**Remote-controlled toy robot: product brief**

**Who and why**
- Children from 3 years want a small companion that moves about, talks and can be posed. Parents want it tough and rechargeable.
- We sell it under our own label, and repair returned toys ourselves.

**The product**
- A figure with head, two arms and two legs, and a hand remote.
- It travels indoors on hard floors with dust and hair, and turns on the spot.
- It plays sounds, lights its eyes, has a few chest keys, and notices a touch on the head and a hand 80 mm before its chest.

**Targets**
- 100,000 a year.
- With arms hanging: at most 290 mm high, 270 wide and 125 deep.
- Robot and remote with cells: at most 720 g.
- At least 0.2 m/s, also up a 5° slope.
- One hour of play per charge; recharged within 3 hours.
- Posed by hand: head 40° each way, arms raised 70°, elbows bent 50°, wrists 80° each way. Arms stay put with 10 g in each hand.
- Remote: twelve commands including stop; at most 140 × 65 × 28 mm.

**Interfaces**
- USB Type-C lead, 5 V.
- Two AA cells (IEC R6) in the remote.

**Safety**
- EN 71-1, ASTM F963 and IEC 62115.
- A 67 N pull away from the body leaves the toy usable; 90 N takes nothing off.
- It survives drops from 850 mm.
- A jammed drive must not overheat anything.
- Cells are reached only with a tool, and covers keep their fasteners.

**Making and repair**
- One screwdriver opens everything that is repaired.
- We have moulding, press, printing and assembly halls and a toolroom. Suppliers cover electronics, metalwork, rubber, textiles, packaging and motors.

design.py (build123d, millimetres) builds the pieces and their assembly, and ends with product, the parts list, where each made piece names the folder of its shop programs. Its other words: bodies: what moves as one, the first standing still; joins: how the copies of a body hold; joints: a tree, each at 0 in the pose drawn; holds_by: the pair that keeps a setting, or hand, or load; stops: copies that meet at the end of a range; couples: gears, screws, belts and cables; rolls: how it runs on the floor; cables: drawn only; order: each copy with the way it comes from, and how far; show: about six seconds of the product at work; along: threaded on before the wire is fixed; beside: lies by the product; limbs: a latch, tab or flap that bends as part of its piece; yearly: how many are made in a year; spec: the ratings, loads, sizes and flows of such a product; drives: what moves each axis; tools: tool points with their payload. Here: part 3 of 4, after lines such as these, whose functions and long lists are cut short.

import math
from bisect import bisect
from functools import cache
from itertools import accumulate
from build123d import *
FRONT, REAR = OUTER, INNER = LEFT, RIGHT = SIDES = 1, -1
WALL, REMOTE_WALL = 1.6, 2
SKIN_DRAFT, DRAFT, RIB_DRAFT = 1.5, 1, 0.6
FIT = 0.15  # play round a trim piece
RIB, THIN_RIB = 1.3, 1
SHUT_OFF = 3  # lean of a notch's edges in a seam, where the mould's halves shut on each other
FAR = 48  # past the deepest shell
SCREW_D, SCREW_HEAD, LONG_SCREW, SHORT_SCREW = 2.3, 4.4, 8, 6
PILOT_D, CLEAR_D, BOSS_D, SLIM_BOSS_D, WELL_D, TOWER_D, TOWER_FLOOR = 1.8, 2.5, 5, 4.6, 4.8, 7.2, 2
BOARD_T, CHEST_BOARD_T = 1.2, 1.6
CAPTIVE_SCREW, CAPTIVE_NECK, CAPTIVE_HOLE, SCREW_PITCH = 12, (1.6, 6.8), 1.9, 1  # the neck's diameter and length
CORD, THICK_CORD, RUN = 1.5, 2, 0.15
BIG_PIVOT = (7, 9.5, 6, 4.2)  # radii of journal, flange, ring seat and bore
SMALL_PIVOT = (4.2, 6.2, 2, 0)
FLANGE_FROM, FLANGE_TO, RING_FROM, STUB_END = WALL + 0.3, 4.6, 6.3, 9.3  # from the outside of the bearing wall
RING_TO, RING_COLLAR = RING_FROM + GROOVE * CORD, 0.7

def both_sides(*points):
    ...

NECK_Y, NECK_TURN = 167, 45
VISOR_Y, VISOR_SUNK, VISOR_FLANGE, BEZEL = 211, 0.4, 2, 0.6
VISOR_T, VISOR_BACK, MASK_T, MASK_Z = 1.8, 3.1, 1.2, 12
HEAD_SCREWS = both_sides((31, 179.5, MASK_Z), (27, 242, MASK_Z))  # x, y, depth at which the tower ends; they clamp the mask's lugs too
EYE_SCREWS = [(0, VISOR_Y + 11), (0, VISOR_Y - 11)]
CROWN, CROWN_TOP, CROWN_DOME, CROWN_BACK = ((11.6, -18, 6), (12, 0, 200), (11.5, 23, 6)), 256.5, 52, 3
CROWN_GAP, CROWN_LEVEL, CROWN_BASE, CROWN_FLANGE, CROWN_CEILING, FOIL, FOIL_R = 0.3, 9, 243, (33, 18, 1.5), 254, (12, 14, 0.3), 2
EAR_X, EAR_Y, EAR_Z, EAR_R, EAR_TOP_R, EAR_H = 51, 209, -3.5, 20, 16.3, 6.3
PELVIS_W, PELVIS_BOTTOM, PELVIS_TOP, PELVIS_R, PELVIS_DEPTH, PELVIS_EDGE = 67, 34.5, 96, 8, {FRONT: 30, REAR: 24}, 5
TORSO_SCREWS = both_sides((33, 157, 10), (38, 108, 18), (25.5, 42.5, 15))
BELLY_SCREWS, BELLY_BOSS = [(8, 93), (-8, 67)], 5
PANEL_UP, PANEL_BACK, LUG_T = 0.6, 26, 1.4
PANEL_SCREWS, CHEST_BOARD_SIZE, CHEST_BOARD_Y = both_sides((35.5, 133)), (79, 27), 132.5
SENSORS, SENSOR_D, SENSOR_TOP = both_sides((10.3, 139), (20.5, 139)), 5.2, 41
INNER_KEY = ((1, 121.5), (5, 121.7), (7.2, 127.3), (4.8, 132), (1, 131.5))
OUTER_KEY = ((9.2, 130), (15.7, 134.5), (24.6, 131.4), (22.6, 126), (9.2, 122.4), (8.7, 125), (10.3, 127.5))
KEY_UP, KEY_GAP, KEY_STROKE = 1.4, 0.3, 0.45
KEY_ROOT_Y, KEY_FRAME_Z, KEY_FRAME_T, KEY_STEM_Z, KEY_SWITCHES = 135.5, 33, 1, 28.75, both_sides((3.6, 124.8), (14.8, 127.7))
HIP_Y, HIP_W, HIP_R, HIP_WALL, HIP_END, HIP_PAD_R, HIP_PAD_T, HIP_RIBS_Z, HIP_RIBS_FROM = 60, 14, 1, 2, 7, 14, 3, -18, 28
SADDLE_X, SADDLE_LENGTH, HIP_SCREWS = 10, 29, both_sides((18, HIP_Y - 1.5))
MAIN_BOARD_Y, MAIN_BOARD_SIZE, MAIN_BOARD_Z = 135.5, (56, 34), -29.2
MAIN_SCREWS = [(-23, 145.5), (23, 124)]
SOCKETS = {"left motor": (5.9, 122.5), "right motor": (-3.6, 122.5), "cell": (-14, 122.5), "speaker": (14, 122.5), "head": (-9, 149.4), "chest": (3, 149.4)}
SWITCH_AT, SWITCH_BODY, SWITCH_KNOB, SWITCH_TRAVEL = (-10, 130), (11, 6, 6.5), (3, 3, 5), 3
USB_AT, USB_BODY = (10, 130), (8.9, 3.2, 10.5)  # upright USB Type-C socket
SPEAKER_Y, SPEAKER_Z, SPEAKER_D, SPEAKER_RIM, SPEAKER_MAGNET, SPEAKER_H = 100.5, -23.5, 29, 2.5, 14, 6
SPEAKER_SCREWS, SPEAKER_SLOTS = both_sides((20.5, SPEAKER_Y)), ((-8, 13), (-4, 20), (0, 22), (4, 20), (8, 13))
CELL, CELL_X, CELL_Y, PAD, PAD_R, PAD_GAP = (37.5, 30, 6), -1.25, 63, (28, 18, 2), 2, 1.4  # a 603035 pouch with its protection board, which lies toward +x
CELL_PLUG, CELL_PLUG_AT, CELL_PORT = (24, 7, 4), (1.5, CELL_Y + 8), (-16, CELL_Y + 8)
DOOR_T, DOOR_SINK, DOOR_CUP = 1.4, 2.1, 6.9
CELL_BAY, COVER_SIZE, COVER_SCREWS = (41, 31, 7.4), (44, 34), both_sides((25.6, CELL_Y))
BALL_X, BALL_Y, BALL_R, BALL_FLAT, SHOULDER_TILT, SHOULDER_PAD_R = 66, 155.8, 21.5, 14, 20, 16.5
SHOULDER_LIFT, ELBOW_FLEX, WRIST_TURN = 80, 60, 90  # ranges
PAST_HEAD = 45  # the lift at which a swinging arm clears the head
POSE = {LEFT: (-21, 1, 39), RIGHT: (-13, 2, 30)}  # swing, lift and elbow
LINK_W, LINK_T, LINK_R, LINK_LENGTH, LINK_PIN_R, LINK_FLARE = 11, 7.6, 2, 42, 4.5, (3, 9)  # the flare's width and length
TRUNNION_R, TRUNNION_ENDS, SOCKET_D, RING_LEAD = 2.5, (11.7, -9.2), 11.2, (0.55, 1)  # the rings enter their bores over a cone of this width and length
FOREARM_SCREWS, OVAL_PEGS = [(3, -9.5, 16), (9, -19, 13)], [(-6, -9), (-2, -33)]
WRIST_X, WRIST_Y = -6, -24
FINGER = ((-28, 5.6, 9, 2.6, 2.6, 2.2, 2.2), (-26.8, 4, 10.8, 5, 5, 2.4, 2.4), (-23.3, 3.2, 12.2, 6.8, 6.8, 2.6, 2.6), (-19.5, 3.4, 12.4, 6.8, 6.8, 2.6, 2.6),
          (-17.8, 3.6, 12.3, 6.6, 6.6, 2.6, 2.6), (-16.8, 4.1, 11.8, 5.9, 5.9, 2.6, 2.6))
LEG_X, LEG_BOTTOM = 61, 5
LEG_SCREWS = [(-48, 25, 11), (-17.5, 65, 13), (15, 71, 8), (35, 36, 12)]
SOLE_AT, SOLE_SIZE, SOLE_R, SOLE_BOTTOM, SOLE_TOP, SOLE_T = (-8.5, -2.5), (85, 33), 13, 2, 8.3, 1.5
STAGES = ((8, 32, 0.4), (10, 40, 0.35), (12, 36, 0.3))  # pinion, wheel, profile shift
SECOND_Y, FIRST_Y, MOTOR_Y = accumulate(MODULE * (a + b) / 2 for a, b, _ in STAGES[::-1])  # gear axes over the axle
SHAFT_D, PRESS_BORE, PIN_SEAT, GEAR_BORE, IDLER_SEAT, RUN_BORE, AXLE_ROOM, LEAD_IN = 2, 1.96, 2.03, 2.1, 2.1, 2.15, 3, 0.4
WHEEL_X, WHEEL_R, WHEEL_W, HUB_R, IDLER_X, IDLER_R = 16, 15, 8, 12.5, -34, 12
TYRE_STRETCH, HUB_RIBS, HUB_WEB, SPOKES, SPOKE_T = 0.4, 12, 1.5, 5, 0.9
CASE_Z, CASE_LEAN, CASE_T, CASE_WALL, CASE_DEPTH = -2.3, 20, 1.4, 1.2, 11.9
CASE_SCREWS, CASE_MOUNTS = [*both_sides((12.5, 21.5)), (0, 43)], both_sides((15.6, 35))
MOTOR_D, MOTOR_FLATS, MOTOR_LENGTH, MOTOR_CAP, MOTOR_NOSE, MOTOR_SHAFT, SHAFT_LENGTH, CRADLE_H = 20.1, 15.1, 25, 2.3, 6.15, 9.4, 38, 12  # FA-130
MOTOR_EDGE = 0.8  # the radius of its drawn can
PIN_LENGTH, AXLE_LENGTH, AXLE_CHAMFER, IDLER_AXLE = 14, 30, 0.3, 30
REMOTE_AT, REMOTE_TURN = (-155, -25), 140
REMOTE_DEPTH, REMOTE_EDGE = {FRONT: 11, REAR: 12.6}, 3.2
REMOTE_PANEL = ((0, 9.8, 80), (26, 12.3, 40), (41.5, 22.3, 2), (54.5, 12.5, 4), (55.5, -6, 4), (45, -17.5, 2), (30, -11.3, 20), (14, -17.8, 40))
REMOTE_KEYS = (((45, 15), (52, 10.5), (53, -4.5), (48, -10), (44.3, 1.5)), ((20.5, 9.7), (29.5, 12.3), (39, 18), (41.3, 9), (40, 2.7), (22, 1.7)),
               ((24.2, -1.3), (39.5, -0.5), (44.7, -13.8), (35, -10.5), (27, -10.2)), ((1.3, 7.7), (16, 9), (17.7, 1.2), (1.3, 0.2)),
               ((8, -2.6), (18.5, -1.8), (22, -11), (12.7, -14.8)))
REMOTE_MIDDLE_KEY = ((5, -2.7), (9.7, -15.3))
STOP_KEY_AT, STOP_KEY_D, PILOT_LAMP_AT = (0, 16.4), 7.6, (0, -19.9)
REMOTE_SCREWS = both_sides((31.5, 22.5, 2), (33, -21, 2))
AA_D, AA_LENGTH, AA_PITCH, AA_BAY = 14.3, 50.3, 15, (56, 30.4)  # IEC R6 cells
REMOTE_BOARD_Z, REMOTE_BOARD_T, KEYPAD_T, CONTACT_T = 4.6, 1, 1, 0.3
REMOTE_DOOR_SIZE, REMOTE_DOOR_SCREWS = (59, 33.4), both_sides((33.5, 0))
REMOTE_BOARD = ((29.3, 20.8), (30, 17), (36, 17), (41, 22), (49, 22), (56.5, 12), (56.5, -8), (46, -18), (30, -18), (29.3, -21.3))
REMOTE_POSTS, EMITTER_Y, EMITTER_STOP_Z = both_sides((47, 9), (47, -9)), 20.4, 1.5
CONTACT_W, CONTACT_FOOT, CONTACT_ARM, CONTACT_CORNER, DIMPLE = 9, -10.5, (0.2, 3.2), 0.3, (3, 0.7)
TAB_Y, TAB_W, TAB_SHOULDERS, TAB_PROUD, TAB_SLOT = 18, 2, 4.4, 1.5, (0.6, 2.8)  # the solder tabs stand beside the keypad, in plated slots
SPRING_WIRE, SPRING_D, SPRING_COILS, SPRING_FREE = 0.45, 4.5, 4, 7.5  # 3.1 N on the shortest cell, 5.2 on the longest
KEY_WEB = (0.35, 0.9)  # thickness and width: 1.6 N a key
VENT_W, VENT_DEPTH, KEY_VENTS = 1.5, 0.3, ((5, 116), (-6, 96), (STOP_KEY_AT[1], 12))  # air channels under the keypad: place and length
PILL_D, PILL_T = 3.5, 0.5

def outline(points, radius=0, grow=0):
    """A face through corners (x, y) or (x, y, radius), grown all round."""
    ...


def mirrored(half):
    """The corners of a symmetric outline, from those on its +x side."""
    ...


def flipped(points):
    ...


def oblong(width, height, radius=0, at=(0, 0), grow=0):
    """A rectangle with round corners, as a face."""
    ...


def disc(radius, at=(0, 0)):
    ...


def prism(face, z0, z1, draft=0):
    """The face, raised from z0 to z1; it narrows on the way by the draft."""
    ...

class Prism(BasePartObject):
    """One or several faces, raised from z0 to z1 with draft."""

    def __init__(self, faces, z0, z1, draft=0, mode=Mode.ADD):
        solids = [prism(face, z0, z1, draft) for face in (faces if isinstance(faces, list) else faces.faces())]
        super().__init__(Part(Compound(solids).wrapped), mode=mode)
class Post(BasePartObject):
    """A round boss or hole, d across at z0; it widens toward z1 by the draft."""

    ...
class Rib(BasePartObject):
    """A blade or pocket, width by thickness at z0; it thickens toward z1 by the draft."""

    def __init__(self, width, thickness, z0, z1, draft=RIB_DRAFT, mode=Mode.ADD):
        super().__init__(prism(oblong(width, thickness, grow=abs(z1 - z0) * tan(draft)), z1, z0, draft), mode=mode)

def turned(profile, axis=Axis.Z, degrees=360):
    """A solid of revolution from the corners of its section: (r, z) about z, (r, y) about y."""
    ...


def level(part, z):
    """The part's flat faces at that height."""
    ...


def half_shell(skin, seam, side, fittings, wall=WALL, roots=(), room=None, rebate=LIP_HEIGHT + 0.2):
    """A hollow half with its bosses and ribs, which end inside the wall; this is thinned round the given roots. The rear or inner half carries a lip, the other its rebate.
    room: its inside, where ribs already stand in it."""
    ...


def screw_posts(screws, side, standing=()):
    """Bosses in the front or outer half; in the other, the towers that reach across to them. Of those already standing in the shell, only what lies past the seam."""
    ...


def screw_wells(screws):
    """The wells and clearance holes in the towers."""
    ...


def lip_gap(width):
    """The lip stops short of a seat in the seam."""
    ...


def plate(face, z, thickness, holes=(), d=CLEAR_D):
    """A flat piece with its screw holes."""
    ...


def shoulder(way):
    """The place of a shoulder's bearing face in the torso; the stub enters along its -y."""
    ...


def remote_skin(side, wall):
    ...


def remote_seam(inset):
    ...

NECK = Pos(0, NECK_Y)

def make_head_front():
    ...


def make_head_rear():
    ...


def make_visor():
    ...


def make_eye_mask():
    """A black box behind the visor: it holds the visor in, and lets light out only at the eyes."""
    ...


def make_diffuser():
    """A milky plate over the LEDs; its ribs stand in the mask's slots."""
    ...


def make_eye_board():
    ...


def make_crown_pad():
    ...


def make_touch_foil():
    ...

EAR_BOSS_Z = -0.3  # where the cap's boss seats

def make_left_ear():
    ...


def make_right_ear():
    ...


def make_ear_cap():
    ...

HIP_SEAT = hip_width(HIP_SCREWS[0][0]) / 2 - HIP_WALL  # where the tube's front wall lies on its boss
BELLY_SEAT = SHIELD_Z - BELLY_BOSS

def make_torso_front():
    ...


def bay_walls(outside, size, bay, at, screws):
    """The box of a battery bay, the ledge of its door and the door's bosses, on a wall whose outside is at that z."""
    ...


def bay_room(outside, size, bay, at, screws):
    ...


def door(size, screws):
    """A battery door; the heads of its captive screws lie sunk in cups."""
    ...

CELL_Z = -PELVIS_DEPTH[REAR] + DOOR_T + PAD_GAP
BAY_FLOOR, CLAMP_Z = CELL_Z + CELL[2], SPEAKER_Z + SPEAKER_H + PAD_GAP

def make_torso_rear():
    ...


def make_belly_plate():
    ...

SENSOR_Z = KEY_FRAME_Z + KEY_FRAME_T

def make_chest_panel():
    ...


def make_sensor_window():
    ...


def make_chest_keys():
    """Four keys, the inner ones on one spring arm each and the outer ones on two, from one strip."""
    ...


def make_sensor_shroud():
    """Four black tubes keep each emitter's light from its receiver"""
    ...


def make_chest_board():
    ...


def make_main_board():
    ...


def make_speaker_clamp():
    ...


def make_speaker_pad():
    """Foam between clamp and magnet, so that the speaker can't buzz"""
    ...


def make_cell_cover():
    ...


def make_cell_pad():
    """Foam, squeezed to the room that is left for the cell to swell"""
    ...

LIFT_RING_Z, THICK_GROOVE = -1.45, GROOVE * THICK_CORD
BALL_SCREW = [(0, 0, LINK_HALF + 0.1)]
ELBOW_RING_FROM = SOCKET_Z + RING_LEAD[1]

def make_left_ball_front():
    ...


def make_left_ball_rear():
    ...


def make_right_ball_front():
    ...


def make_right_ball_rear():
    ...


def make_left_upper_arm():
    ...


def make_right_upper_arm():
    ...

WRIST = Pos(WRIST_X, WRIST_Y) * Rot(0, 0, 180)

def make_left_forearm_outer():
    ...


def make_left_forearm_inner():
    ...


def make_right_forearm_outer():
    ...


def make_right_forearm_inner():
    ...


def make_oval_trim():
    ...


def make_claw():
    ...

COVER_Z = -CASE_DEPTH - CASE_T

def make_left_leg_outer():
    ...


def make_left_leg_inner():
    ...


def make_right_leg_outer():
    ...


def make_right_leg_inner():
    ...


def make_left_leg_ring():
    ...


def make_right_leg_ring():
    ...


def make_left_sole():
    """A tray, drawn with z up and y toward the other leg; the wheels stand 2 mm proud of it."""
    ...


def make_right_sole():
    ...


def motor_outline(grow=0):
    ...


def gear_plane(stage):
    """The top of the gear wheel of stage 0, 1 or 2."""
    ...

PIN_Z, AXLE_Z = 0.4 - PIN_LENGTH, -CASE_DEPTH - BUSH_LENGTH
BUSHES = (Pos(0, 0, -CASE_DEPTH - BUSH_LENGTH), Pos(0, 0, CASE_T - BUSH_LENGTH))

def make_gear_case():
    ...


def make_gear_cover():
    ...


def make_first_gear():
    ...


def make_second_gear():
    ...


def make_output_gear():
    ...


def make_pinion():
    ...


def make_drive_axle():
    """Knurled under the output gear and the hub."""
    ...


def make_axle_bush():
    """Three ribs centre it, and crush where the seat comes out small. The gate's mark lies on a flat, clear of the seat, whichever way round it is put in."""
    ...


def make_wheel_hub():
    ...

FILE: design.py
def make_tyre():
    with BuildPart() as tyre:
        add(turned([(HUB_R - TYRE_STRETCH, 1), (WHEEL_R, 1), (WHEEL_R, WHEEL_W), (HUB_R - TYRE_STRETCH, WHEEL_W)]))
        fillet(tyre.edges().filter_by(GeomType.CIRCLE).group_by(SortBy.RADIUS)[-1], 0.8)
    return tyre.part

def make_idler():
    """Hard and crowned, so that it slides sideways when the robot turns."""
    middle = WHEEL_W / 2
    with BuildPart() as idler:
        with BuildSketch(Plane.XZ):
            with BuildLine():
                Polyline((IDLER_R, middle), (RUN_BORE / 2, middle), (RUN_BORE / 2, WHEEL_W), (2.3, WHEEL_W), (2.4, middle + 0.8), (IDLER_R - 2.1, middle + 0.8), (IDLER_R - 2, WHEEL_W - 0.5), (IDLER_R - 0.8, WHEEL_W - 0.5))
                TangentArc((IDLER_R, middle), (IDLER_R - 0.8, WHEEL_W - 0.5), tangent=(-0.02, 1))
            make_face()
        revolve(axis=Axis.Z)
        mirror(about=Plane.XY.offset(middle))
    return idler.part


# ---------------------------------------------------------------- remote

AA_DOOR = (-REMOTE_DEPTH[REAR], REMOTE_DOOR_SIZE, (*AA_BAY, REMOTE_BOARD_Z - BOARD_T + REMOTE_DEPTH[REAR] - DOOR_T), (0, 0), REMOTE_DOOR_SCREWS)
AA_Z = REMOTE_BOARD_Z - BOARD_T - AA_D / 2 - 0.15
KEYPAD_Z = REMOTE_BOARD_Z + REMOTE_BOARD_T
REMOTE_CEILING = REMOTE_DEPTH[FRONT] - REMOTE_WALL
PILL_Z = KEYPAD_Z + KEY_STROKE
PLUS_ENDS = [(way * AA_BAY[0] / 2, way * AA_PITCH / 2) for way in SIDES]
MINUS_ENDS = flipped(PLUS_ENDS)
TABS = both_sides(*(((AA_BAY[0] - CONTACT_T) / 2, way * TAB_Y) for way in SIDES))


def remote_panel_outline(grow=0):
    return outline(mirrored(REMOTE_PANEL), grow=grow)


def remote_key_corners():
    return [mirrored(REMOTE_MIDDLE_KEY), *(way(key) for key in REMOTE_KEYS for way in (list, flipped))]


def remote_key_outlines(grow=0):
    return [outline(corners, 1, grow) for corners in remote_key_corners()]


def remote_key_centres():
    return [tuple(round(v, 1) for v in face.center())[:2] for face in remote_key_outlines()] + [STOP_KEY_AT]


def emitter_notch():
    return turned([(0, EMITTER_Y - 0.3), (2.1, EMITTER_Y - 0.3), (2.1, EMITTER_Y + 1.1), (1.6, EMITTER_Y + 1.1), (1.6, EMITTER_Y + 4), (0, EMITTER_Y + 4)], Axis.Y)


def emitter_stop():
    """A rib on the bay's wall stands between the emitter's legs, and takes a push on its lens"""
    root, tip = (AA_BAY[1] + RIB) / 2, EMITTER_Y - FIT
    with BuildPart() as stop:
        with Locations((0, (root + tip) / 2)):
            Rib(THIN_RIB, tip - root, EMITTER_STOP_Z, REMOTE_WALL - REMOTE_DEPTH[REAR] - 0.3)
        chamfer(level(stop, EMITTER_STOP_Z).edges().sort_by(Axis.Y)[-1], LEAD_IN)
    return stop.part


def contact_guides():
    """Two lips hold each contact to its wall, and keep a cell that is put in backward off the dimple."""
    top, foot = CONTACT_ARM[0], CONTACT_FOOT
    with BuildPart() as guides:
        with Locations(*[Pos(x, y) * Rot(0, 0, 180 * (x > 0)) for x, y in PLUS_ENDS + MINUS_ENDS]):
            with Locations((0.5, 0)):
                Rib(1.8, CONTACT_W + 2.4, foot, top)
                Rib(3, CONTACT_W - 2, top, foot, mode=Mode.SUBTRACT)
            with Locations((CONTACT_T + 0.05 - 1, 0)):
                Rib(2, CONTACT_W + 0.1, top, foot, mode=Mode.SUBTRACT)
    return guides.part


def contact_windows():
    """The contacts are pushed in from above, springs and all, until their arms lie on the bay's side walls."""
    with BuildPart() as windows:
        for x, y in PLUS_ENDS + MINUS_ENDS:
            with Locations((x - math.copysign(1, x), y + math.copysign(2, y))):
                Rib(2.1, CONTACT_W + 6.8, CONTACT_ARM[0], REMOTE_BOARD_Z, SHUT_OFF)
            with Locations((x - math.copysign(SPRING_FREE / 2 + 0.8, x), y)):
                Rib(SPRING_FREE, SPRING_D + 0.8, CONTACT_ARM[0], REMOTE_BOARD_Z, SHUT_OFF)
    return windows.part


def make_remote_top():
    with BuildPart() as shell:
        add(half_shell(remote_skin, remote_seam, FRONT, screw_posts(REMOTE_SCREWS, FRONT), REMOTE_WALL))
        add(emitter_notch(), mode=Mode.SUBTRACT)
        Prism([remote_panel_outline(FIT), disc(STOP_KEY_D / 2 + 0.2, STOP_KEY_AT), disc(0.7, PILOT_LAMP_AT)], KEYPAD_Z, FAR, mode=Mode.SUBTRACT)
    return shell.part


def make_remote_bottom():
    with BuildPart() as fittings:
        add(screw_posts(REMOTE_SCREWS, REAR))
        with Locations(*REMOTE_POSTS):
            Post(3.6, REMOTE_BOARD_Z, -FAR)
        with Locations(*REMOTE_POSTS[::3]):
            Post(1.9, REMOTE_BOARD_Z, KEYPAD_Z - 0.1, draft=0)  # these locate the board
    with BuildPart() as shell:
        add(half_shell(remote_skin, remote_seam, REAR, fittings.part, REMOTE_WALL))
        add(bay_walls(*AA_DOOR))
        add([contact_windows(), lip_gap(5).moved(Pos(0, EMITTER_Y + 2))], mode=Mode.SUBTRACT)
        add([emitter_notch(), screw_wells(REMOTE_SCREWS), bay_room(*AA_DOOR)], mode=Mode.SUBTRACT)
        add([contact_guides(), emitter_stop()])
    return shell.part


def make_remote_door():
    return door(REMOTE_DOOR_SIZE, REMOTE_DOOR_SCREWS)


def make_remote_panel():
    """Its flange lies under the top shell and holds the keypad down."""
    foot, top = KEYPAD_Z + KEYPAD_T, REMOTE_DEPTH[FRONT] + 0.2
    with BuildPart() as panel:
        Prism(remote_panel_outline(1.5), foot, REMOTE_CEILING, RIB_DRAFT)
        Prism(remote_panel_outline(), REMOTE_CEILING, top, RIB_DRAFT)
        Prism(remote_panel_outline(-1), foot, top - 1.7, DRAFT, mode=Mode.SUBTRACT)
        Prism(remote_key_outlines(0.2), foot, top, mode=Mode.SUBTRACT)
    return panel.part


def make_key_pill():
    return plate(disc(PILL_D / 2), 0, PILL_T)


def key_pills():
    return [make_key_pill().moved(Pos(*at, PILL_Z)) for at in remote_key_centres()]


def key_vents():
    return [prism(oblong(length, VENT_W, at=(0, y)), KEYPAD_Z, KEYPAD_Z + VENT_DEPTH) for y, length in KEY_VENTS]


def make_remote_keypad():
    """Eleven keys and the stop key's pillar on one silicone sheet."""
    top, (web, width) = KEYPAD_Z + KEYPAD_T, KEY_WEB
    with BuildPart() as keypad:
        Prism([remote_panel_outline(1.5), disc(STOP_KEY_D / 2 + 1.2, STOP_KEY_AT)], KEYPAD_Z, top)
        Prism(remote_key_outlines(), top, REMOTE_DEPTH[FRONT] + 1, DRAFT)
        Prism(disc(2.4, STOP_KEY_AT), top, REMOTE_CEILING - 1, DRAFT)
        Prism([*remote_key_outlines(width), disc(2.4 + width, STOP_KEY_AT)], KEYPAD_Z, top - web, mode=Mode.SUBTRACT)
        add(key_pills() + key_vents(), mode=Mode.SUBTRACT)
    return keypad.part


def make_stop_key():
    r = STOP_KEY_D / 2
    with BuildPart() as key:
        add(turned([(0, 0), (r + 0.6, 0), (r + 0.6, 1), (r, 1), (r - 0.05, 3.2), (r - 0.5, 3.6), (0, 3.7)]))
    return key.part


def make_remote_board():
    with BuildPart() as board:
        add(plate(outline(mirrored(REMOTE_BOARD), 1.5), 0, REMOTE_BOARD_T, REMOTE_POSTS[::3], 2.1))
        Prism([oblong(*TAB_SLOT, 0.29, at) for at in TABS], 0, REMOTE_BOARD_T, mode=Mode.SUBTRACT)
    return board.part


def contact_corners():
    """A contact lying flat, y upward: its plate, its arm, and the tab whose shoulders lie under the board."""
    x, (under, over), tip = TAB_Y - AA_PITCH / 2, CONTACT_ARM, KEYPAD_Z + TAB_PROUD
    tab = ((TAB_SHOULDERS / 2, REMOTE_BOARD_Z), (TAB_W / 2, REMOTE_BOARD_Z), (TAB_W / 2, tip))
    return [(-CONTACT_W / 2, over), (-CONTACT_W / 2, CONTACT_FOOT), (CONTACT_W / 2, CONTACT_FOOT), (CONTACT_W / 2, under), (x + TAB_SHOULDERS / 2, under),
            *((x + u, v) for u, v in mirrored(tab)), (x - TAB_SHOULDERS / 2, over)]


AA_MINUS = AA_BAY[0] / 2 - CONTACT_T
AA_PLUS = AA_MINUS - DIMPLE[1]
SPRING_FITTED = AA_MINUS + AA_PLUS - AA_LENGTH


def make_battery_contact():
    """It carries a spring."""
    return plate(outline(contact_corners(), CONTACT_CORNER), 0, CONTACT_T)


def make_plus_contact():
    """Its dimple reaches between the lips to the cell's pip."""
    r, height = DIMPLE[0] / 2, DIMPLE[1]
    dimple = turned([(0, 0), (r + height, 0), (r, height), (0, height)])
    with BuildPart() as contact:
        Prism(outline(flipped(contact_corners()), CONTACT_CORNER), 0, CONTACT_T)
        with Locations((0, AA_Z, CONTACT_T)):
            add(dimple)
        with Locations((0, AA_Z)):
            add(dimple, mode=Mode.SUBTRACT)
    return contact.part


def make_battery_spring():
    return plate(disc(SPRING_D / 2), 0, SPRING_FITTED, [(0, 0)], SPRING_D - 2 * SPRING_WIRE)


# ---------------------------------------------------------------- bought

def make_tapping_screw(length):
    with BuildPart() as screw:
        add(turned([(0, -length), (0.25, -length), (SCREW_D / 2, 1.84 - length), (SCREW_D / 2, 0), (SCREW_HEAD / 2, 0), (SCREW_HEAD / 2, 1.1), (1.45, 1.9), (0, 1.9)]))
    return screw.part


def make_captive_screw():
    d, length = CAPTIVE_NECK
    with BuildPart() as screw:
        add(make_tapping_screw(CAPTIVE_SCREW))
        Prism(disc(SCREW_D) - disc(d / 2), 0, -length, mode=Mode.SUBTRACT)
    return screw.part


def make_ring(radius, cord):
    with BuildPart() as ring:
        Torus(radius + cord / 2, cord / 2)
    return ring.part


def make_pin(length):
    with BuildPart() as pin:
        Cylinder(SHAFT_D / 2, length, align=(Align.CENTER, Align.CENTER, Align.MIN))
        chamfer(pin.edges().filter_by(GeomType.CIRCLE), 0.2)
    return pin.part


MOTOR_TABS = both_sides((4, MOTOR_Y + MOTOR_FLATS / 2 + 1, MOTOR_LENGTH - 2))


def make_motor():
    """The can of a 130 motor, with its nose, end cap and two solder tabs; its face lies on z = 0."""
    with BuildPart() as motor:
        Prism(motor_outline(), 0, MOTOR_LENGTH)
        fillet(level(motor, 0).edges(), MOTOR_EDGE - 0.2)
        with Locations((0, MOTOR_Y)):
            Post(MOTOR_NOSE, 0, -1.6, draft=0)
            Post(10, MOTOR_LENGTH, MOTOR_LENGTH + MOTOR_CAP, draft=0)
            Post(SHAFT_D + 0.06, -1.6, MOTOR_LENGTH + MOTOR_CAP, draft=0, mode=Mode.SUBTRACT)
        with Locations(*MOTOR_TABS):
            Box(2, 2.2, 0.4)
    return motor.part


def make_motor_shaft():
    return make_pin(SHAFT_LENGTH)


def make_speaker():
    with BuildPart() as speaker:
        r, magnet = SPEAKER_D / 2, SPEAKER_MAGNET / 2
        add(turned([(0, 1.5), (magnet, 1.5), (r - 1.5, 0.5), (r - 1.5, 0), (r, 0), (r, SPEAKER_RIM), (magnet + 1, SPEAKER_RIM + 1), (magnet, SPEAKER_RIM + 1), (magnet, SPEAKER_H), (0, SPEAKER_H)]))
        with Locations(*both_sides((3, r - 3.5, SPEAKER_RIM + 0.4))):
            Box(2.5, 2.5, 1)  # solder tabs
    return speaker.part


def make_pouch_cell():
    with BuildPart() as cell:
        Box(*CELL, align=(Align.CENTER, Align.CENTER, Align.MIN))
        fillet(cell.edges().filter_by(Axis.X), 1.5)
    return cell.part


def make_cell_plug():
    with BuildPart() as pair:
        Prism(oblong(*CELL_PLUG[:2], 0.5), 0, CELL_PLUG[2])
    return pair.part


def make_aa_cell():
    r = AA_D / 2
    with BuildPart() as cell:
        add(turned([(0, 0), (r - 0.4, 0), (r, 0.5), (r, 48.6), (r - 0.4, 49.1), (2.55, 49.1), (2.55, AA_LENGTH), (0, AA_LENGTH)]))
    return cell.part


def make_switch_body():
    with BuildPart() as switch:
        Rib(*SWITCH_BODY[:2], 0, -SWITCH_BODY[2], draft=0)
        Rib(SWITCH_KNOB[0] + SWITCH_TRAVEL, SWITCH_KNOB[1] + 0.1, 2 - SWITCH_BODY[2], -SWITCH_BODY[2], draft=0, mode=Mode.SUBTRACT)
        Rib(SWITCH_KNOB[0] + SWITCH_TRAVEL, SWITCH_KNOB[1] + 1.6, 2 - SWITCH_BODY[2], 0.9 - SWITCH_BODY[2], draft=0, mode=Mode.SUBTRACT)
    return switch.part


def make_switch_knob():
    with BuildPart() as knob:
        Rib(*SWITCH_KNOB[:2], 1.95 - SWITCH_BODY[2], -SWITCH_BODY[2] - SWITCH_KNOB[2] - 0.5, draft=0)
        Rib(SWITCH_KNOB[0], SWITCH_KNOB[1] + 1.5, 1.95 - SWITCH_BODY[2], 0.95 - SWITCH_BODY[2], draft=0)
    return knob.part


def make_usb_socket():
    """USB Type-C receptacle: mouth 8.34 x 2.56, 6.2 deep, with its tongue."""
    with BuildPart() as socket:
        Prism(oblong(*USB_BODY[:2], 1.5), 0, -USB_BODY[2])
        Prism(oblong(8.34, 2.56, 1.2), 6.2 - USB_BODY[2], -USB_BODY[2], mode=Mode.SUBTRACT)
        Prism(oblong(6.7, 0.7), 6.2 - USB_BODY[2], 1.7 - USB_BODY[2])
    return socket.part


EMITTER_LEGS = both_sides((1.27, EMITTER_Y - 1.6))


def make_emitter():
    """A 3 mm infrared LED that looks along y, its legs bent up to the board."""
    with BuildPart() as led:
        add(turned([(0, EMITTER_Y), (1.9, EMITTER_Y), (1.9, EMITTER_Y + 1), (1.5, EMITTER_Y + 1), (1.5, EMITTER_Y + 3.7), (1.1, EMITTER_Y + 4.7), (0, EMITTER_Y + 5.2)], Axis.Y))
        with Locations(*EMITTER_LEGS):
            Rib(0.5, 0.5, -0.25, REMOTE_BOARD_Z, draft=0)
            with Locations((0, 0.9)):
                Box(0.5, 1.8, 0.5)
    return led.part


# ---------------------------------------------------------------- places

BODY = Plane.XZ.location
OVER = Rot(0, 180, 0)
ON_FLOOR = Pos(*REMOTE_AT, REMOTE_DEPTH[REAR]) * Rot(0, 0, REMOTE_TURN)
RING_SEAT = Pos(0, -(RING_FROM + RING_TO) / 2) * Rot(90, 0, 0)  # on a stub


def outward(way, x=0, y=0, z=0, lean=0):
    """A place in a leg or forearm, with z outward on either side."""
    return Pos(x, y, way * z) * Rot(0, 0, lean) * Rot(0, 90 - 90 * way, 0)


def ear(way):
    return Pos(way * EAR_X, -EAR_Z, EAR_Y) * Plane.YZ.location * outward(way)


def ball(way):
    return BODY * Pos(way * BALL_X, BALL_Y) * Rot(0, 0, way * SHOULDER_TILT) * Rot(-POSE[way][0], 0, 0)


def upper_arm(way):
    return ball(way) * Rot(0, 0, way * POSE[way][1])


def forearm(way):
    return upper_arm(way) * Pos(0, -LINK_LENGTH) * Rot(-POSE[way][2], 0, 0) * Rot(0, 90, 0)


def claw(way):
    return forearm(way) * Pos(WRIST_X, WRIST_Y) * Rot(0, -90, 0)


def leg(way):
    return Plane.YZ.offset(way * LEG_X).location


def gearbox(way):
    return leg(way) * outward(way, WHEEL_X, WHEEL_R, CASE_Z, CASE_LEAN)


def on_end_wall(x, y):
    return ON_FLOOR * Pos(x, y) * Plane.YZ.location * outward(-math.copysign(1, x))


def from_behind(place, points, z):
    """Screws whose heads bear at z and whose tips point to +z."""
    return [place * Pos(x, y, z) * OVER for x, y in points]


def in_towers(place, screws, way=LEFT):
    return [place * outward(way, x, y, meet - TOWER_FLOOR) * OVER for x, y, meet in screws]


if __name__ == "__main__":
    long_screw, short_screw, captive_screw = make_tapping_screw(LONG_SCREW), make_tapping_screw(SHORT_SCREW), make_captive_screw()
    big_ring, wrist_ring = make_ring(BIG_PIVOT[2], CORD), make_ring(SMALL_PIVOT[2], CORD)
    lift_ring, elbow_ring, spring = make_ring(LINK_PIN_R, THICK_CORD), make_ring(TRUNNION_R, THICK_CORD), make_battery_spring()
    ear_cap, window, hand = make_ear_cap(), make_sensor_window(), make_claw()
    pill, contact, plus_contact, aa_cell = make_key_pill(), make_battery_contact(), make_plus_contact(), make_aa_cell()
    case, cover, motor, shaft, pin, axle = make_gear_case(), make_gear_cover(), make_motor(), make_motor_shaft(), make_pin(PIN_LENGTH), make_drive_axle()
    pinion, first_gear, second_gear, output_gear = make_pinion(), make_first_gear(), make_second_gear(), make_output_gear()
    bush, hub, tyre, idler, idler_axle = make_axle_bush(), make_wheel_hub(), make_tyre(), make_idler(), make_pin(IDLER_AXLE)
    assembly = Compound(children=[
        BODY * make_torso_rear(),  # Torso rear-1
        BODY * make_torso_front(),  # Torso front-1
        *[at * long_screw for at in in_towers(BODY, TORSO_SCREWS)],  # Torso screw
        *[BODY * Pos(*at, HIP_SEAT + HIP_WALL) * long_screw for at in HIP_SCREWS],  # Hip screw
        BODY * make_belly_plate(),  # Belly plate-1
        *[at * short_screw for at in from_behind(BODY, BELLY_SCREWS, BELLY_SEAT - LUG_T)],  # Belly screw
        BODY * make_chest_panel(),  # Chest panel-1
        *[BODY * Pos(*at, SENSOR_Z) * window for at in SENSORS],  # Sensor window
        BODY * make_chest_keys(),  # Chest keys-1
        BODY * make_sensor_shroud(),  # Sensor shroud-1
        BODY * Pos(0, CHEST_BOARD_Y, PANEL_BACK - CHEST_BOARD_T) * make_chest_board(),  # Chest board-1
        *[at * long_screw for at in from_behind(BODY, PANEL_SCREWS, PANEL_BACK - CHEST_BOARD_T)],  # Chest screw
        BODY * Pos(0, MAIN_BOARD_Y, MAIN_BOARD_Z) * make_main_board(),  # Main board-1
        *[BODY * Pos(*at, MAIN_BOARD_Z + BOARD_T) * short_screw for at in MAIN_SCREWS],  # Main board screw
        BODY * Pos(*SWITCH_AT, MAIN_BOARD_Z) * make_switch_body(),  # Power switch-1
        BODY * Pos(*SWITCH_AT, MAIN_BOARD_Z) * Pos(-SWITCH_TRAVEL / 2, 0) * make_switch_knob(),  # Switch knob-1
        BODY * Pos(*USB_AT, MAIN_BOARD_Z) * make_usb_socket(),  # Charging socket-1
        BODY * Pos(0, SPEAKER_Y, SPEAKER_Z) * make_speaker(),  # Speaker-1
        BODY * Pos(0, SPEAKER_Y, CLAMP_Z - PAD[2]) * make_speaker_pad(),  # Speaker pad-1
        BODY * Pos(0, SPEAKER_Y, CLAMP_Z) * make_speaker_clamp(),  # Speaker clamp-1
        *[BODY * Pos(*at, CLAMP_Z + LUG_T) * short_screw for at in SPEAKER_SCREWS],  # Speaker screw
        BODY * Pos(CELL_X, CELL_Y, CELL_Z) * make_pouch_cell(),  # Lithium cell-1
        BODY * Pos(*CELL_PLUG_AT, BAY_FLOOR + 0.3) * make_cell_plug(),  # Cell plug-1
        BODY * Pos(0, CELL_Y, CELL_Z - PAD_GAP) * make_cell_pad(),  # Cell pad-1
        BODY * Pos(0, CELL_Y, -PELVIS_DEPTH[REAR]) * make_cell_cover(),  # Cell cover-1
        *[at * captive_screw for at in from_behind(BODY, COVER_SCREWS, DOOR_SINK - PELVIS_DEPTH[REAR])],  # Cell cover screw

        BODY * make_head_front(),  # Head front-1
        BODY * make_head_rear(),  # Head rear-1
        *[at * long_screw for at in in_towers(BODY, HEAD_SCREWS)],  # Head screw
        BODY * make_visor(),  # Visor-1
        BODY * make_eye_mask(),  # Eye mask-1
        BODY * make_diffuser(),  # Diffuser-1
        BODY * Pos(0, VISOR_Y, MASK_Z) * make_eye_board(),  # Eye board-1
        *[at * short_screw for at in from_behind(BODY, EYE_SCREWS, MASK_Z)],  # Eye board screw
        Location() * make_crown_pad(),  # Crown pad-1
        Pos(0, CROWN_BACK, CROWN_CEILING - FOIL[2]) * make_touch_foil(),  # Touch foil-1
        ear(LEFT) * make_left_ear(),  # Left ear-1
        ear(RIGHT) * make_right_ear(),  # Right ear-1
        *[ear(way) * ear_cap for way in SIDES],  # Ear cap
        *[ear(way) * Pos(0, 0, EAR_BOSS_Z - LUG_T) * OVER * short_screw for way in SIDES],  # Ear screw
        BODY * NECK * RING_SEAT * big_ring,  # Neck ring-1

        ball(LEFT) * make_left_ball_front(),  # Left ball front-1
        ball(LEFT) * make_left_ball_rear(),  # Left ball rear-1
        ball(RIGHT) * make_right_ball_front(),  # Right ball front-1
        ball(RIGHT) * make_right_ball_rear(),  # Right ball rear-1
        *[at * long_screw for way in SIDES for at in in_towers(ball(way), BALL_SCREW)],  # Ball screw
        *[BODY * shoulder(way) * RING_SEAT * big_ring for way in SIDES],  # Shoulder ring
        *[ball(way) * Pos(0, 0, LIFT_RING_Z) * lift_ring for way in SIDES],  # Lift ring
        upper_arm(LEFT) * make_left_upper_arm(),  # Left upper arm-1
        upper_arm(RIGHT) * make_right_upper_arm(),  # Right upper arm-1
        *[forearm(way) * outward(way, z=ELBOW_RING_FROM + THICK_GROOVE / 2) * elbow_ring for way in SIDES],  # Elbow ring
        forearm(LEFT) * make_left_forearm_outer(),  # Left forearm outer-1
        forearm(LEFT) * make_left_forearm_inner(),  # Left forearm inner-1
        forearm(RIGHT) * make_right_forearm_outer(),  # Right forearm outer-1
        forearm(RIGHT) * make_right_forearm_inner(),  # Right forearm inner-1
        forearm(RIGHT) * make_oval_trim(),  # Oval trim-1
        *[at * long_screw for way in SIDES for at in in_towers(forearm(way), FOREARM_SCREWS, way)],  # Forearm screw
        *[claw(way) * hand for way in SIDES],  # Claw
        *[forearm(way) * WRIST * RING_SEAT * wrist_ring for way in SIDES],  # Wrist ring

        leg(LEFT) * make_left_leg_outer(),  # Left leg outer-1
        leg(LEFT) * make_left_leg_inner(),  # Left leg inner-1
        leg(LEFT) * make_left_leg_ring(),  # Left leg ring-1
        Pos(LEG_X, 0) * Rot(0, 0, 90) * make_left_sole(),  # Left sole-1
        leg(RIGHT) * make_right_leg_outer(),  # Right leg outer-1
        leg(RIGHT) * make_right_leg_inner(),  # Right leg inner-1
        leg(RIGHT) * make_right_leg_ring(),  # Right leg ring-1
        Pos(-LEG_X, 0) * Rot(0, 0, 90) * make_right_sole(),  # Right sole-1
        *[at * long_screw for way in SIDES for at in in_towers(leg(way), LEG_SCREWS, way)],  # Leg screw
        *[gearbox(way) * case for way in SIDES],  # Gear case
        *[gearbox(way) * cover for way in SIDES],  # Gear cover
        *[at * short_screw for way in SIDES for at in from_behind(gearbox(way), CASE_SCREWS, COVER_Z)],  # Gear cover screw
        *[gearbox(way) * Pos(*at, -CASE_DEPTH) * short_screw for way in SIDES for at in CASE_MOUNTS],  # Gearbox screw
        *[gearbox(way) * Pos(0, 0, CASE_T) * motor for way in SIDES],  # Motor
        *[gearbox(way) * Pos(0, MOTOR_Y, CASE_T - MOTOR_SHAFT) * shaft for way in SIDES],  # Motor shaft
        *[gearbox(way) * Pos(0, MOTOR_Y, gear_plane(0)) * pinion for way in SIDES],  # Pinion
        *[gearbox(way) * Pos(0, y, PIN_Z) * pin for way in SIDES for y in (FIRST_Y, SECOND_Y)],  # Gear pin
        *[gearbox(way) * Pos(0, FIRST_Y, gear_plane(0)) * first_gear for way in SIDES],  # First gear
        *[gearbox(way) * Pos(0, SECOND_Y, gear_plane(1)) * second_gear for way in SIDES],  # Second gear
        *[gearbox(way) * Pos(0, 0, gear_plane(2)) * output_gear for way in SIDES],  # Output gear
        *[gearbox(way) * Pos(0, 0, AXLE_Z) * axle for way in SIDES],  # Drive axle
        *[gearbox(way) * at * bush for way in SIDES for at in BUSHES],  # Axle bush
        *[gearbox(way) * Pos(0, 0, -CASE_Z) * hub for way in SIDES],  # Wheel hub
        *[gearbox(way) * Pos(0, 0, -CASE_Z) * tyre for way in SIDES],  # Tyre
        *[leg(way) * outward(way, IDLER_X, IDLER_R) * idler for way in SIDES],  # Idler
        *[leg(way) * outward(way, IDLER_X, IDLER_R, 1 - IDLER_AXLE / 2) * idler_axle for way in SIDES],  # Idler axle

        ON_FLOOR * make_remote_bottom(),  # Remote bottom-1
        ON_FLOOR * make_remote_top(),  # Remote top-1
        *[at * long_screw for at in in_towers(ON_FLOOR, REMOTE_SCREWS)],  # Remote screw
        ON_FLOOR * make_remote_panel(),  # Remote panel-1
        ON_FLOOR * make_remote_keypad(),  # Remote keypad-1
        *[ON_FLOOR * Pos(*at, PILL_Z) * pill for at in remote_key_centres()],  # Key pill
        ON_FLOOR * Pos(*STOP_KEY_AT, REMOTE_CEILING - 1) * make_stop_key(),  # Stop key-1
        ON_FLOOR * Pos(0, 0, REMOTE_BOARD_Z) * make_remote_board(),  # Remote board-1
        ON_FLOOR * make_emitter(),  # Infrared LED-1
        *[on_end_wall(*at) * contact for at in MINUS_ENDS],  # Battery contact
        *[on_end_wall(*at) * plus_contact for at in PLUS_ENDS],  # Plus contact
        *[ON_FLOOR * Pos(-way * AA_MINUS, way * AA_PITCH / 2, AA_Z) * Rot(0, way * 90, 0) * spring for way in SIDES],  # Battery spring
        *[ON_FLOOR * Pos(way * (AA_PLUS - AA_LENGTH), way * AA_PITCH / 2, AA_Z) * Rot(0, way * 90, 0) * aa_cell for way in SIDES],  # AA cell
        ON_FLOOR * Pos(0, 0, -REMOTE_DEPTH[REAR]) * make_remote_door(),  # Remote door-1
        *[at * captive_screw for at in from_behind(ON_FLOOR, REMOTE_DOOR_SCREWS, DOOR_SINK - REMOTE_DEPTH[REAR])],  # Remote door screw
    ])

# ---------------------------------------------------------------- product

WHITE, PINK, BLACK, NATURAL = "#f4f4f6 plastic", "#f27ba5 plastic", "black plastic", "#efeadc plastic"
MOTOR = "brushed DC motor 130 with knurled shaft, 3.7 V, 7000 rpm at 0.3 A, 1.2 A stalled, with 100 nF across its tabs"
SWITCH = "slide switch, single pole, 6 V 3 A, with detents"
NAME, NUMBER = {LEFT: "Left", RIGHT: "Right"}, {LEFT: 1, RIGHT: 2}
X, Y, Z, BACK = (1, 0, 0), (0, 1, 0), (0, 0, 1), (0, 0, -1)


def made(material, finish, *names, **more):
    return {name: {"folder": name.lower().replace(" ", "_"), "material": material, "finish": finish, **more} for name in names}


def bought(what, *names, **more):
    return {name: {"bought": what, **more} for name in names}


def paired(*names):
    return [f"{side} {name}" for name in names for side in NAME.values()]


def one(*names):
    return [f"{name}-1" for name in names]


def several(name, count, way=LEFT):
    """The copies of a piece; of those that both sides have, the ones on that side."""
    return [f"{name}-{(NUMBER[way] - 1) * count + k + 1}" for k in range(count)]


def own(way, *names):
    """That side's copies: of a handed piece if its name is in lower case, else of a shared one."""
    return [f"{NAME[way]} {name}-1" if name.islower() else f"{name}-{NUMBER[way]}" for name in names]


def named(way, what):
    return f"{NAME[way].lower()} {what}"


def point(place, at=(0, 0, 0)):
    return [round(v, 3) for v in (place * Pos(*at)).position]


def heading(place, along):
    return [round(v, 5) for v in (place * Pos(*along)).position - place.position]


def hinge(name, on, moves, place, axis, **more):
    return {"name": name, "type": "hinge", "on": on, "moves": moves, "at": point(place), "axis": heading(place, axis), **more}


def put(copies, place, along, travel=30):
    return {"put": copies, "from": heading(place, along), "travel": travel}


def group(name, first, *steps):
    return {"group": name, "steps": [{"put": first}, *steps]}


def arm_bodies(way):
    return {named(way, "ball"): own(way, "ball front", "ball rear", "Ball screw", "Shoulder ring", "Lift ring"),
            named(way, "upper arm"): own(way, "upper arm", "Elbow ring"),
            named(way, "forearm"): own(way, "forearm outer", "forearm inner") + several("Forearm screw", 2, way) + one("Oval trim") * (way == RIGHT),
            named(way, "claw"): own(way, "Claw", "Wrist ring")}


def arm_joints(way):
    _, lift, flex = POSE[way]
    links = ["torso", *arm_bodies(way)]
    axes = (("shoulder swing", ball(way), (-1, 0, 0), {"after": {named(way, "shoulder lift"): PAST_HEAD}}, own(way, "Shoulder ring") + one("Torso rear")),
            ("shoulder lift", ball(way), (0, 0, way), {"range": [-lift, SHOULDER_LIFT - lift]}, own(way, "Lift ring", "upper arm")),
            ("elbow", forearm(way), BACK, {"range": [-flex, ELBOW_FLEX - flex]}, own(way, "Elbow ring", "forearm outer")),
            ("wrist", claw(way), Y, {"range": [-WRIST_TURN, WRIST_TURN]}, own(way, "Wrist ring", "forearm outer")))
    return [hinge(named(way, name), on, moves, place, axis, **travel, holds_by=pair) for (name, place, axis, travel, pair), on, moves in zip(axes, links, links[1:])]


def arm_stops(way):
    _, lift, elbow, wrist = arm_joints(way)
    low_half, high_half = ("forearm inner", "forearm outer")[::way]
    meetings = ((lift, [own(way, "upper arm", "ball rear")] * 2), (elbow, [own(way, "upper arm", "forearm outer")] * 2),
                (wrist, [own(way, "Claw", low_half), own(way, "Claw", high_half)]))
    return [{"joint": joint["name"], "at": at, "between": pair} for joint, pairs in meetings for at, pair in zip(joint["range"], pairs)]


def arm_steps(way):
    inner = (0, 0, -way)
    return [group(named(way, "link"), own(way, "upper arm"), put(own(way, "Elbow ring"), forearm(way), (0, 0, way), 10)),
            group(named(way, "hand"), own(way, "Claw"), put(own(way, "Wrist ring"), claw(way), Y, 10)),
            group(named(way, "ball half"), own(way, "ball rear"), put(own(way, "Lift ring"), ball(way), Z, 10)),
            group(named(way, "arm"), own(way, "forearm outer"),
                  *[put(one("Oval trim"), forearm(way), BACK, 10)] * (way == RIGHT),
                  put(["@" + named(way, "link")], forearm(way), inner), put(["@" + named(way, "hand")], forearm(way), inner),
                  put(own(way, "forearm inner"), forearm(way), inner), put(several("Forearm screw", 2, way), forearm(way), inner, 40),
                  put(["@" + named(way, "ball half")], ball(way), BACK), put(own(way, "ball front"), ball(way), Z), put(own(way, "Ball screw"), ball(way), BACK, 40),
                  put(own(way, "Shoulder ring"), BODY * shoulder(way), (0, -1, 0), 10))]


# From the wheel to the motor: body, its axis over the axle, its gear, its other copies
TRAIN = (("wheel", 0, "Output gear", ("Drive axle", "Wheel hub", "Tyre")), ("second gear", SECOND_Y, "Second gear", ()),
         ("first gear", FIRST_Y, "First gear", ()), ("rotor", MOTOR_Y, "Pinion", ("Motor shaft",)))


def leg_bodies(way):
    return {named(way, "idler"): own(way, "Idler"), **{named(way, name): own(way, wheel, *more) for name, _, wheel, more in TRAIN}}


def leg_joints(way):
    places = {"idler": leg(way) * outward(way, IDLER_X, IDLER_R, WHEEL_W / 2), **{name: gearbox(way) * Pos(0, y, -CASE_DEPTH / 2) for name, y, *_ in TRAIN}}
    return [hinge(named(way, name), "torso", named(way, name), place, (0, 0, way)) for name, place in places.items()]


def leg_couples(way):
    return [{"follows": named(way, fast[0]), "drive": named(way, slow[0]), "ratio": -wheel / small, "between": own(way, fast[2], slow[2])}
            for slow, fast, (small, wheel, _) in zip(TRAIN, TRAIN[1:], STAGES[::-1])]


def leg_steps(way):
    box, at = gearbox(way), lambda name: ["@" + named(way, name)]
    in_cover, in_case = ([copy] for copy in several("Axle bush", 2, way))
    into_sole = lambda back: [heading(BODY, (0, SOLE_TOP + 0.2, -back)), heading(box, (0, 0, 50))]
    return [group(named(way, "motor"), own(way, "Motor", "Motor shaft"), put(own(way, "Pinion"), box, BACK, 15)),
            group(named(way, "axle"), own(way, "Drive axle"), put(own(way, "Output gear"), box, BACK, 15)),
            group(named(way, "road wheel"), own(way, "Wheel hub"), put(own(way, "Tyre"), box, Z, 15)),
            group(named(way, "gearbox"), own(way, "Gear case"), put(in_case, box, Z, 15), put(at("motor"), box, Z), put(several("Gear pin", 2, way), box, BACK),
                  put(own(way, "First gear"), box, BACK), put(own(way, "Second gear"), box, BACK), put(at("axle"), box, BACK, 40), put(in_cover, box, BACK, 10),
                  put(own(way, "Gear cover"), box, BACK), put(several("Gear cover screw", 3, way), box, BACK), put(at("road wheel"), box, Z)),
            group(named(way, "leg"), own(way, "leg inner"), put(own(way, "sole"), box, Z, 40), {"put": at("gearbox"), "path": into_sole(0)},
                  put(several("Gearbox screw", 2, way), box, Z, 50), {"put": own(way, "Idler"), "path": into_sole(1.5)}, put(own(way, "Idler axle"), box, Z, 40),
                  put(own(way, "leg outer"), box, Z, 45), put(several("Leg screw", 4, way), box, BACK, 45), put(own(way, "leg ring"), box, Z, 10))]


def ear_steps(way):
    return group(named(way, "ear"), own(way, "ear"), put(own(way, "Ear cap"), ear(way), Z, 10), put(own(way, "Ear screw"), ear(way), BACK, 15))


def key_limb(way, name, corners, switch):
    """A chest key tilts on its spring arms."""
    low, high = sorted(way * (pick(x for x, _ in corners) + margin) for pick, margin in ((min, -0.5), (max, 0.5)))
    return {"name": named(way, name), "of": "Chest keys-1", "box": [[low, CHEST_BOARD_Y - 13, PANEL_BACK], [high, KEY_ROOT_Y, FAR]],
            "at": point(BODY, ((low + high) / 2, KEY_ROOT_Y, KEY_FRAME_Z + KEY_FRAME_T / 2)), "axis": X, "range": [0, round(math.degrees(KEY_STROKE / (KEY_ROOT_Y - switch[1])), 1)]}


def lead(d, colour, *stretches):
    """A cable through points, given by stretches (body, place, points)."""
    spots = [(link, Vector(point(place, at))) for link, place, points in stretches for at in points]
    ways = [(after[1] - before[1]).normalized() for before, after in zip(spots[:1] + spots, spots[1:] + spots[-1:])]
    return {"d": d, "finish": f"{colour} plastic", "through": [[link, [round(v, 2) for v in at], [round(v, 3) for v in way]] for (link, at), way in zip(spots, ways)]}


def cores(colours, *stretches):
    """Signal leads side by side, at the pitch of their JST ZH plugs."""
    offsets = [1.5 * (k - (len(colours) - 1) / 2) for k in range(len(colours))]
    return [lead(0.9, colour, *((link, BODY * Pos(offset, 0), points) for link, points in stretches)) for colour, offset in zip(colours, offsets)]


def plug(socket, offset=0):
    """Where a lead leaves its plug on the main board."""
    x, y = SOCKETS[socket]
    return [(x + offset, y, MAIN_BOARD_Z + BOARD_T + rise) for rise in (0.3, 9)]


POLES = (("red", 1), ("black", -1))


def cell_tail(pole):
    """From the plug through its pocket, and along the cell's end to the protection board."""
    end, (x, y) = CELL_X + CELL[0] / 2, CELL_PLUG_AT
    return [(x + CELL_PLUG[0] / 2, y + 0.8 * pole, BAY_FLOOR + 2.3), (end - 0.6, y - 1 + 0.8 * pole, BAY_FLOOR + 2.3 + 0.7 * pole), (end + 1.3, y - 4.8, BAY_FLOOR + 0.2 + 0.7 * pole),
            (end + 1.3, CELL_Y - 1, BAY_FLOOR - 2.8 + 0.7 * pole), (end + 0.2, CELL_Y - 7, BAY_FLOOR - 3 + 0.7 * pole)]


def motor_leads(way):
    """Red is on pin 1 of both plugs. The motors face opposite ways, so it goes to opposite tabs, and both wheels roll ahead together."""
    return [lead(1.2, colour, ("torso", BODY, [*plug(named(way, "motor"), -pole), (way * 5 - pole, 116, -7), (way * 3, 95, pole - 2), (way * 2, HIP_Y + 11, pole),
                                               (way * HIP_END, HIP_Y + 3.3, pole), (way * 22, HIP_Y + 3, pole), (way * 40, HIP_Y + 3, pole), (way * (LEG_X + 8), HIP_Y + 3, 2 * pole)]),
                 ("torso", gearbox(way), [(way * -pole * MOTOR_TABS[0][0], MOTOR_TABS[0][1] + rise, CASE_T + MOTOR_TABS[0][2] - back) for rise, back in ((6, 5), (1.2, 0))]))
            for colour, pole in POLES]


HEAD_COPIES = [*one("Head front", "Head rear", "Visor", "Eye mask", "Diffuser", "Eye board", "Crown pad", "Touch foil", "Left ear", "Right ear", "Neck ring"),
               *several("Head screw", 4), *(copy for name in ("Eye board screw", "Ear cap", "Ear screw") for copy in several(name, 2))]
PILLS = several("Key pill", 2 * len(REMOTE_KEYS) + 2)

product = {
    "name": "Remote-control toy robot",
    "yearly": 100000,
    "pieces": {
        **made("ABS", WHITE, "Torso front", "Torso rear", "Chest keys", "Speaker clamp", "Cell cover", "Head front", "Head rear", "Ear cap", "Gear case", "Gear cover",
               "Remote top", "Remote bottom", "Remote door", *paired("ball front", "ball rear", "forearm outer", "forearm inner", "leg outer", "leg inner")),
        **made("ABS", PINK, "Belly plate", "Chest panel", "Crown pad", "Claw", "Oval trim", "Remote panel", "Stop key", *paired("ear", "upper arm", "leg ring")),
        **made("ABS", BLACK, "Eye mask", "Sensor shroud", *paired("sole")),
        **made("PC", "#80848a clear plastic", "Visor"),
        **made("PC", "#17090c plastic", "Sensor window"),
        **made("PC", "#cfe6ff plastic", "Diffuser"),
        **made("acetal (POM)", NATURAL, "Pinion", "First gear", "Second gear", "Output gear", "Axle bush", "Wheel hub", "Idler"),
        **made("TPE", "black rubber", "Tyre"),
        **made("silicone", WHITE, "Remote keypad"),
        **made("foam", "black rubber", "Cell pad", "Speaker pad"),
        **made("copper", "copper", "Touch foil"),
        **made("steel DC01", "nickel", "Battery contact", "Plus contact"),
        **made("spring steel", "nickel", "Battery spring"),
        **made("cold-heading steel C10C", "steel", "Drive axle"),
        **made("FR4", "green plastic", "Main board", "Chest board", "Eye board", "Remote board"),
        **bought(f"TAPPING {SCREW_D}x{LONG_SCREW}", "Torso screw", "Chest screw", "Hip screw", "Head screw", "Ball screw", "Forearm screw", "Leg screw", "Remote screw"),
        **bought(f"TAPPING {SCREW_D}x{SHORT_SCREW}", "Belly screw", "Main board screw", "Speaker screw", "Eye board screw", "Ear screw", "Gear cover screw", "Gearbox screw"),
        **bought(f"captive tapping screw {SCREW_D} x {CAPTIVE_SCREW}, pan head, cross recess as on the other screws, neck {CAPTIVE_NECK[0]} x {CAPTIVE_NECK[1]}", "Cell cover screw", "Remote door screw",
                 finish="zinc steel", material="steel", grams=0.4,
                 threads=[{"male": True, "d": SCREW_D, "pitch": -SCREW_PITCH, "from": [0, 0, -CAPTIVE_NECK[1]], "to": [0, 0, -CAPTIVE_SCREW]}]),
        **bought(f"ORING {2 * BIG_PIVOT[2]}x{CORD}", "Neck ring", "Shoulder ring"),
        **bought(f"ORING {2 * LINK_PIN_R:g}x{THICK_CORD}", "Lift ring"),
        **bought(f"ORING {2 * TRUNNION_R:g}x{THICK_CORD}", "Elbow ring"),
        **bought(f"ORING {2 * SMALL_PIVOT[2]:g}x{CORD}", "Wrist ring"),
        **bought(f"ISO2338 {SHAFT_D}x{PIN_LENGTH}", "Gear pin"),
        **bought(f"ISO2338 {SHAFT_D}x{IDLER_AXLE}", "Idler axle"),
        **bought("CELL AA", "AA cell", grams=23),
        **bought(f"conductive carbon pill {PILL_D} x {PILL_T} for silicone keypads, under 100 ohm", "Key pill", finish="black rubber", material="silicone", grams=0.01),
        **bought(MOTOR, "Motor", finish="zinc steel", material="steel", grams=16),
        **bought(MOTOR, "Motor shaft", finish="steel", material="steel", grams=0.9),
        **bought(SWITCH, "Power switch", finish="steel", material="steel", grams=0.8),
        **bought(SWITCH, "Switch knob", finish=BLACK, material="acetal (POM)", grams=0.1),
        **bought("USB Type-C socket, upright, power only, 5 V", "Charging socket", finish="steel", material="stainless steel 304", grams=0.8),
        **bought("speaker 29 mm, 8 ohm 0.5 W", "Speaker", finish="zinc steel", material="steel", grams=6),
        **bought("lithium pouch cell 603035, 3.7 V 600 mAh 3 A, with a protection circuit that has its own thermistor, 37.5 long over all", "Lithium cell", finish="aluminium", material="aluminium", grams=13),
        **bought("wire-to-wire plug pair, two poles, keyed, 3 A", "Cell plug", finish="red plastic", material="PA6", grams=0.8),
        **bought("infrared LED 3 mm, 940 nm, 1.3 V 100 mA", "Infrared LED", finish="#3a2f2a plastic", material="epoxy", grams=0.2),
    },
    "bodies": {"torso": one("Torso rear"), "head": HEAD_COPIES, "switch": one("Switch knob"),
               **{name: copies for way in SIDES for name, copies in {**arm_bodies(way), **leg_bodies(way)}.items()}},
    "joins": [
        [*one("Touch foil", "Crown pad"), "glue"], [*one("Cell pad", "Cell cover"), "glue"], [*one("Speaker pad", "Speaker clamp"), "glue"],
        [*one("Oval trim", "Right forearm outer"), "glue"],
        *([*own(way, "leg ring", "leg outer"), "glue"] for way in SIDES),
        *([*own(way, *pair), "press"] for way in SIDES for pair in (("Pinion", "Motor shaft"), ("Output gear", "Drive axle"), ("Wheel hub", "Drive axle"), ("Tyre", "Wheel hub"))),
        *([copy, "Main board-1", "solder"] for copy in one("Power switch", "Charging socket")),
        *([copy, "Remote board-1", "solder"] for copy in one("Infrared LED") + several("Battery contact", 2) + several("Plus contact", 2)),
        *([*own(way, "Battery spring", "Battery contact"), "solder"] for way in SIDES),
        *(["Remote keypad-1", copy, "overmould"] for copy in PILLS),
    ],
    "joints": [
        hinge("neck", "torso", "head", BODY * NECK, Y, range=[-NECK_TURN, NECK_TURN], holds_by=one("Neck ring", "Torso front")),
        *(joint for way in SIDES for joint in arm_joints(way) + leg_joints(way)),
        {"name": "switch off", "type": "slide", "on": "torso", "moves": "switch", "at": point(BODY, (*SWITCH_AT, MAIN_BOARD_Z - SWITCH_BODY[2])), "axis": X,
         "range": [0, SWITCH_TRAVEL], "holds_by": one("Switch knob", "Power switch")},
    ],
    "stops": [*({"joint": "neck", "at": way * NECK_TURN, "between": one("Head front", "Torso rear")} for way in SIDES), *arm_stops(LEFT), *arm_stops(RIGHT),
              *({"joint": "switch off", "at": at, "between": one("Switch knob", "Power switch")} for at in (0, SWITCH_TRAVEL))],
    "limbs": [key_limb(way, *key) for way in SIDES for key in zip(("inner key", "outer key"), (INNER_KEY, OUTER_KEY), KEY_SWITCHES)],
    "couples": leg_couples(LEFT) + leg_couples(RIGHT),
    # 0.83 mN m running and, behind cell, fuses and bridge, 3.4 stalled; times 48 and 0.73 for three greased stages. The tyre slips at 0.02 N m
    "drives": [{"joint": named(way, "wheel"), "by": own(way, "Motor", "Motor shaft"), "rated": 0.029, "peak": 0.12, "speed": 875} for way in SIDES],
    "rolls": {"along": [0, -1, 0], "wheels": [[named(way, joint), *own(way, tread)] for way in SIDES for joint, tread in (("wheel", "Tyre"), ("idler", "Idler"))]},
    # The claws don't close: a light thing is wedged or hung in them
    "tools": [{"on": own(way, "Claw")[0], "at": point(claw(way), (0, FINGER[2][0], 0)), "payload_kg": 0.01} for way in SIDES],
    "beside": one("Remote bottom"),
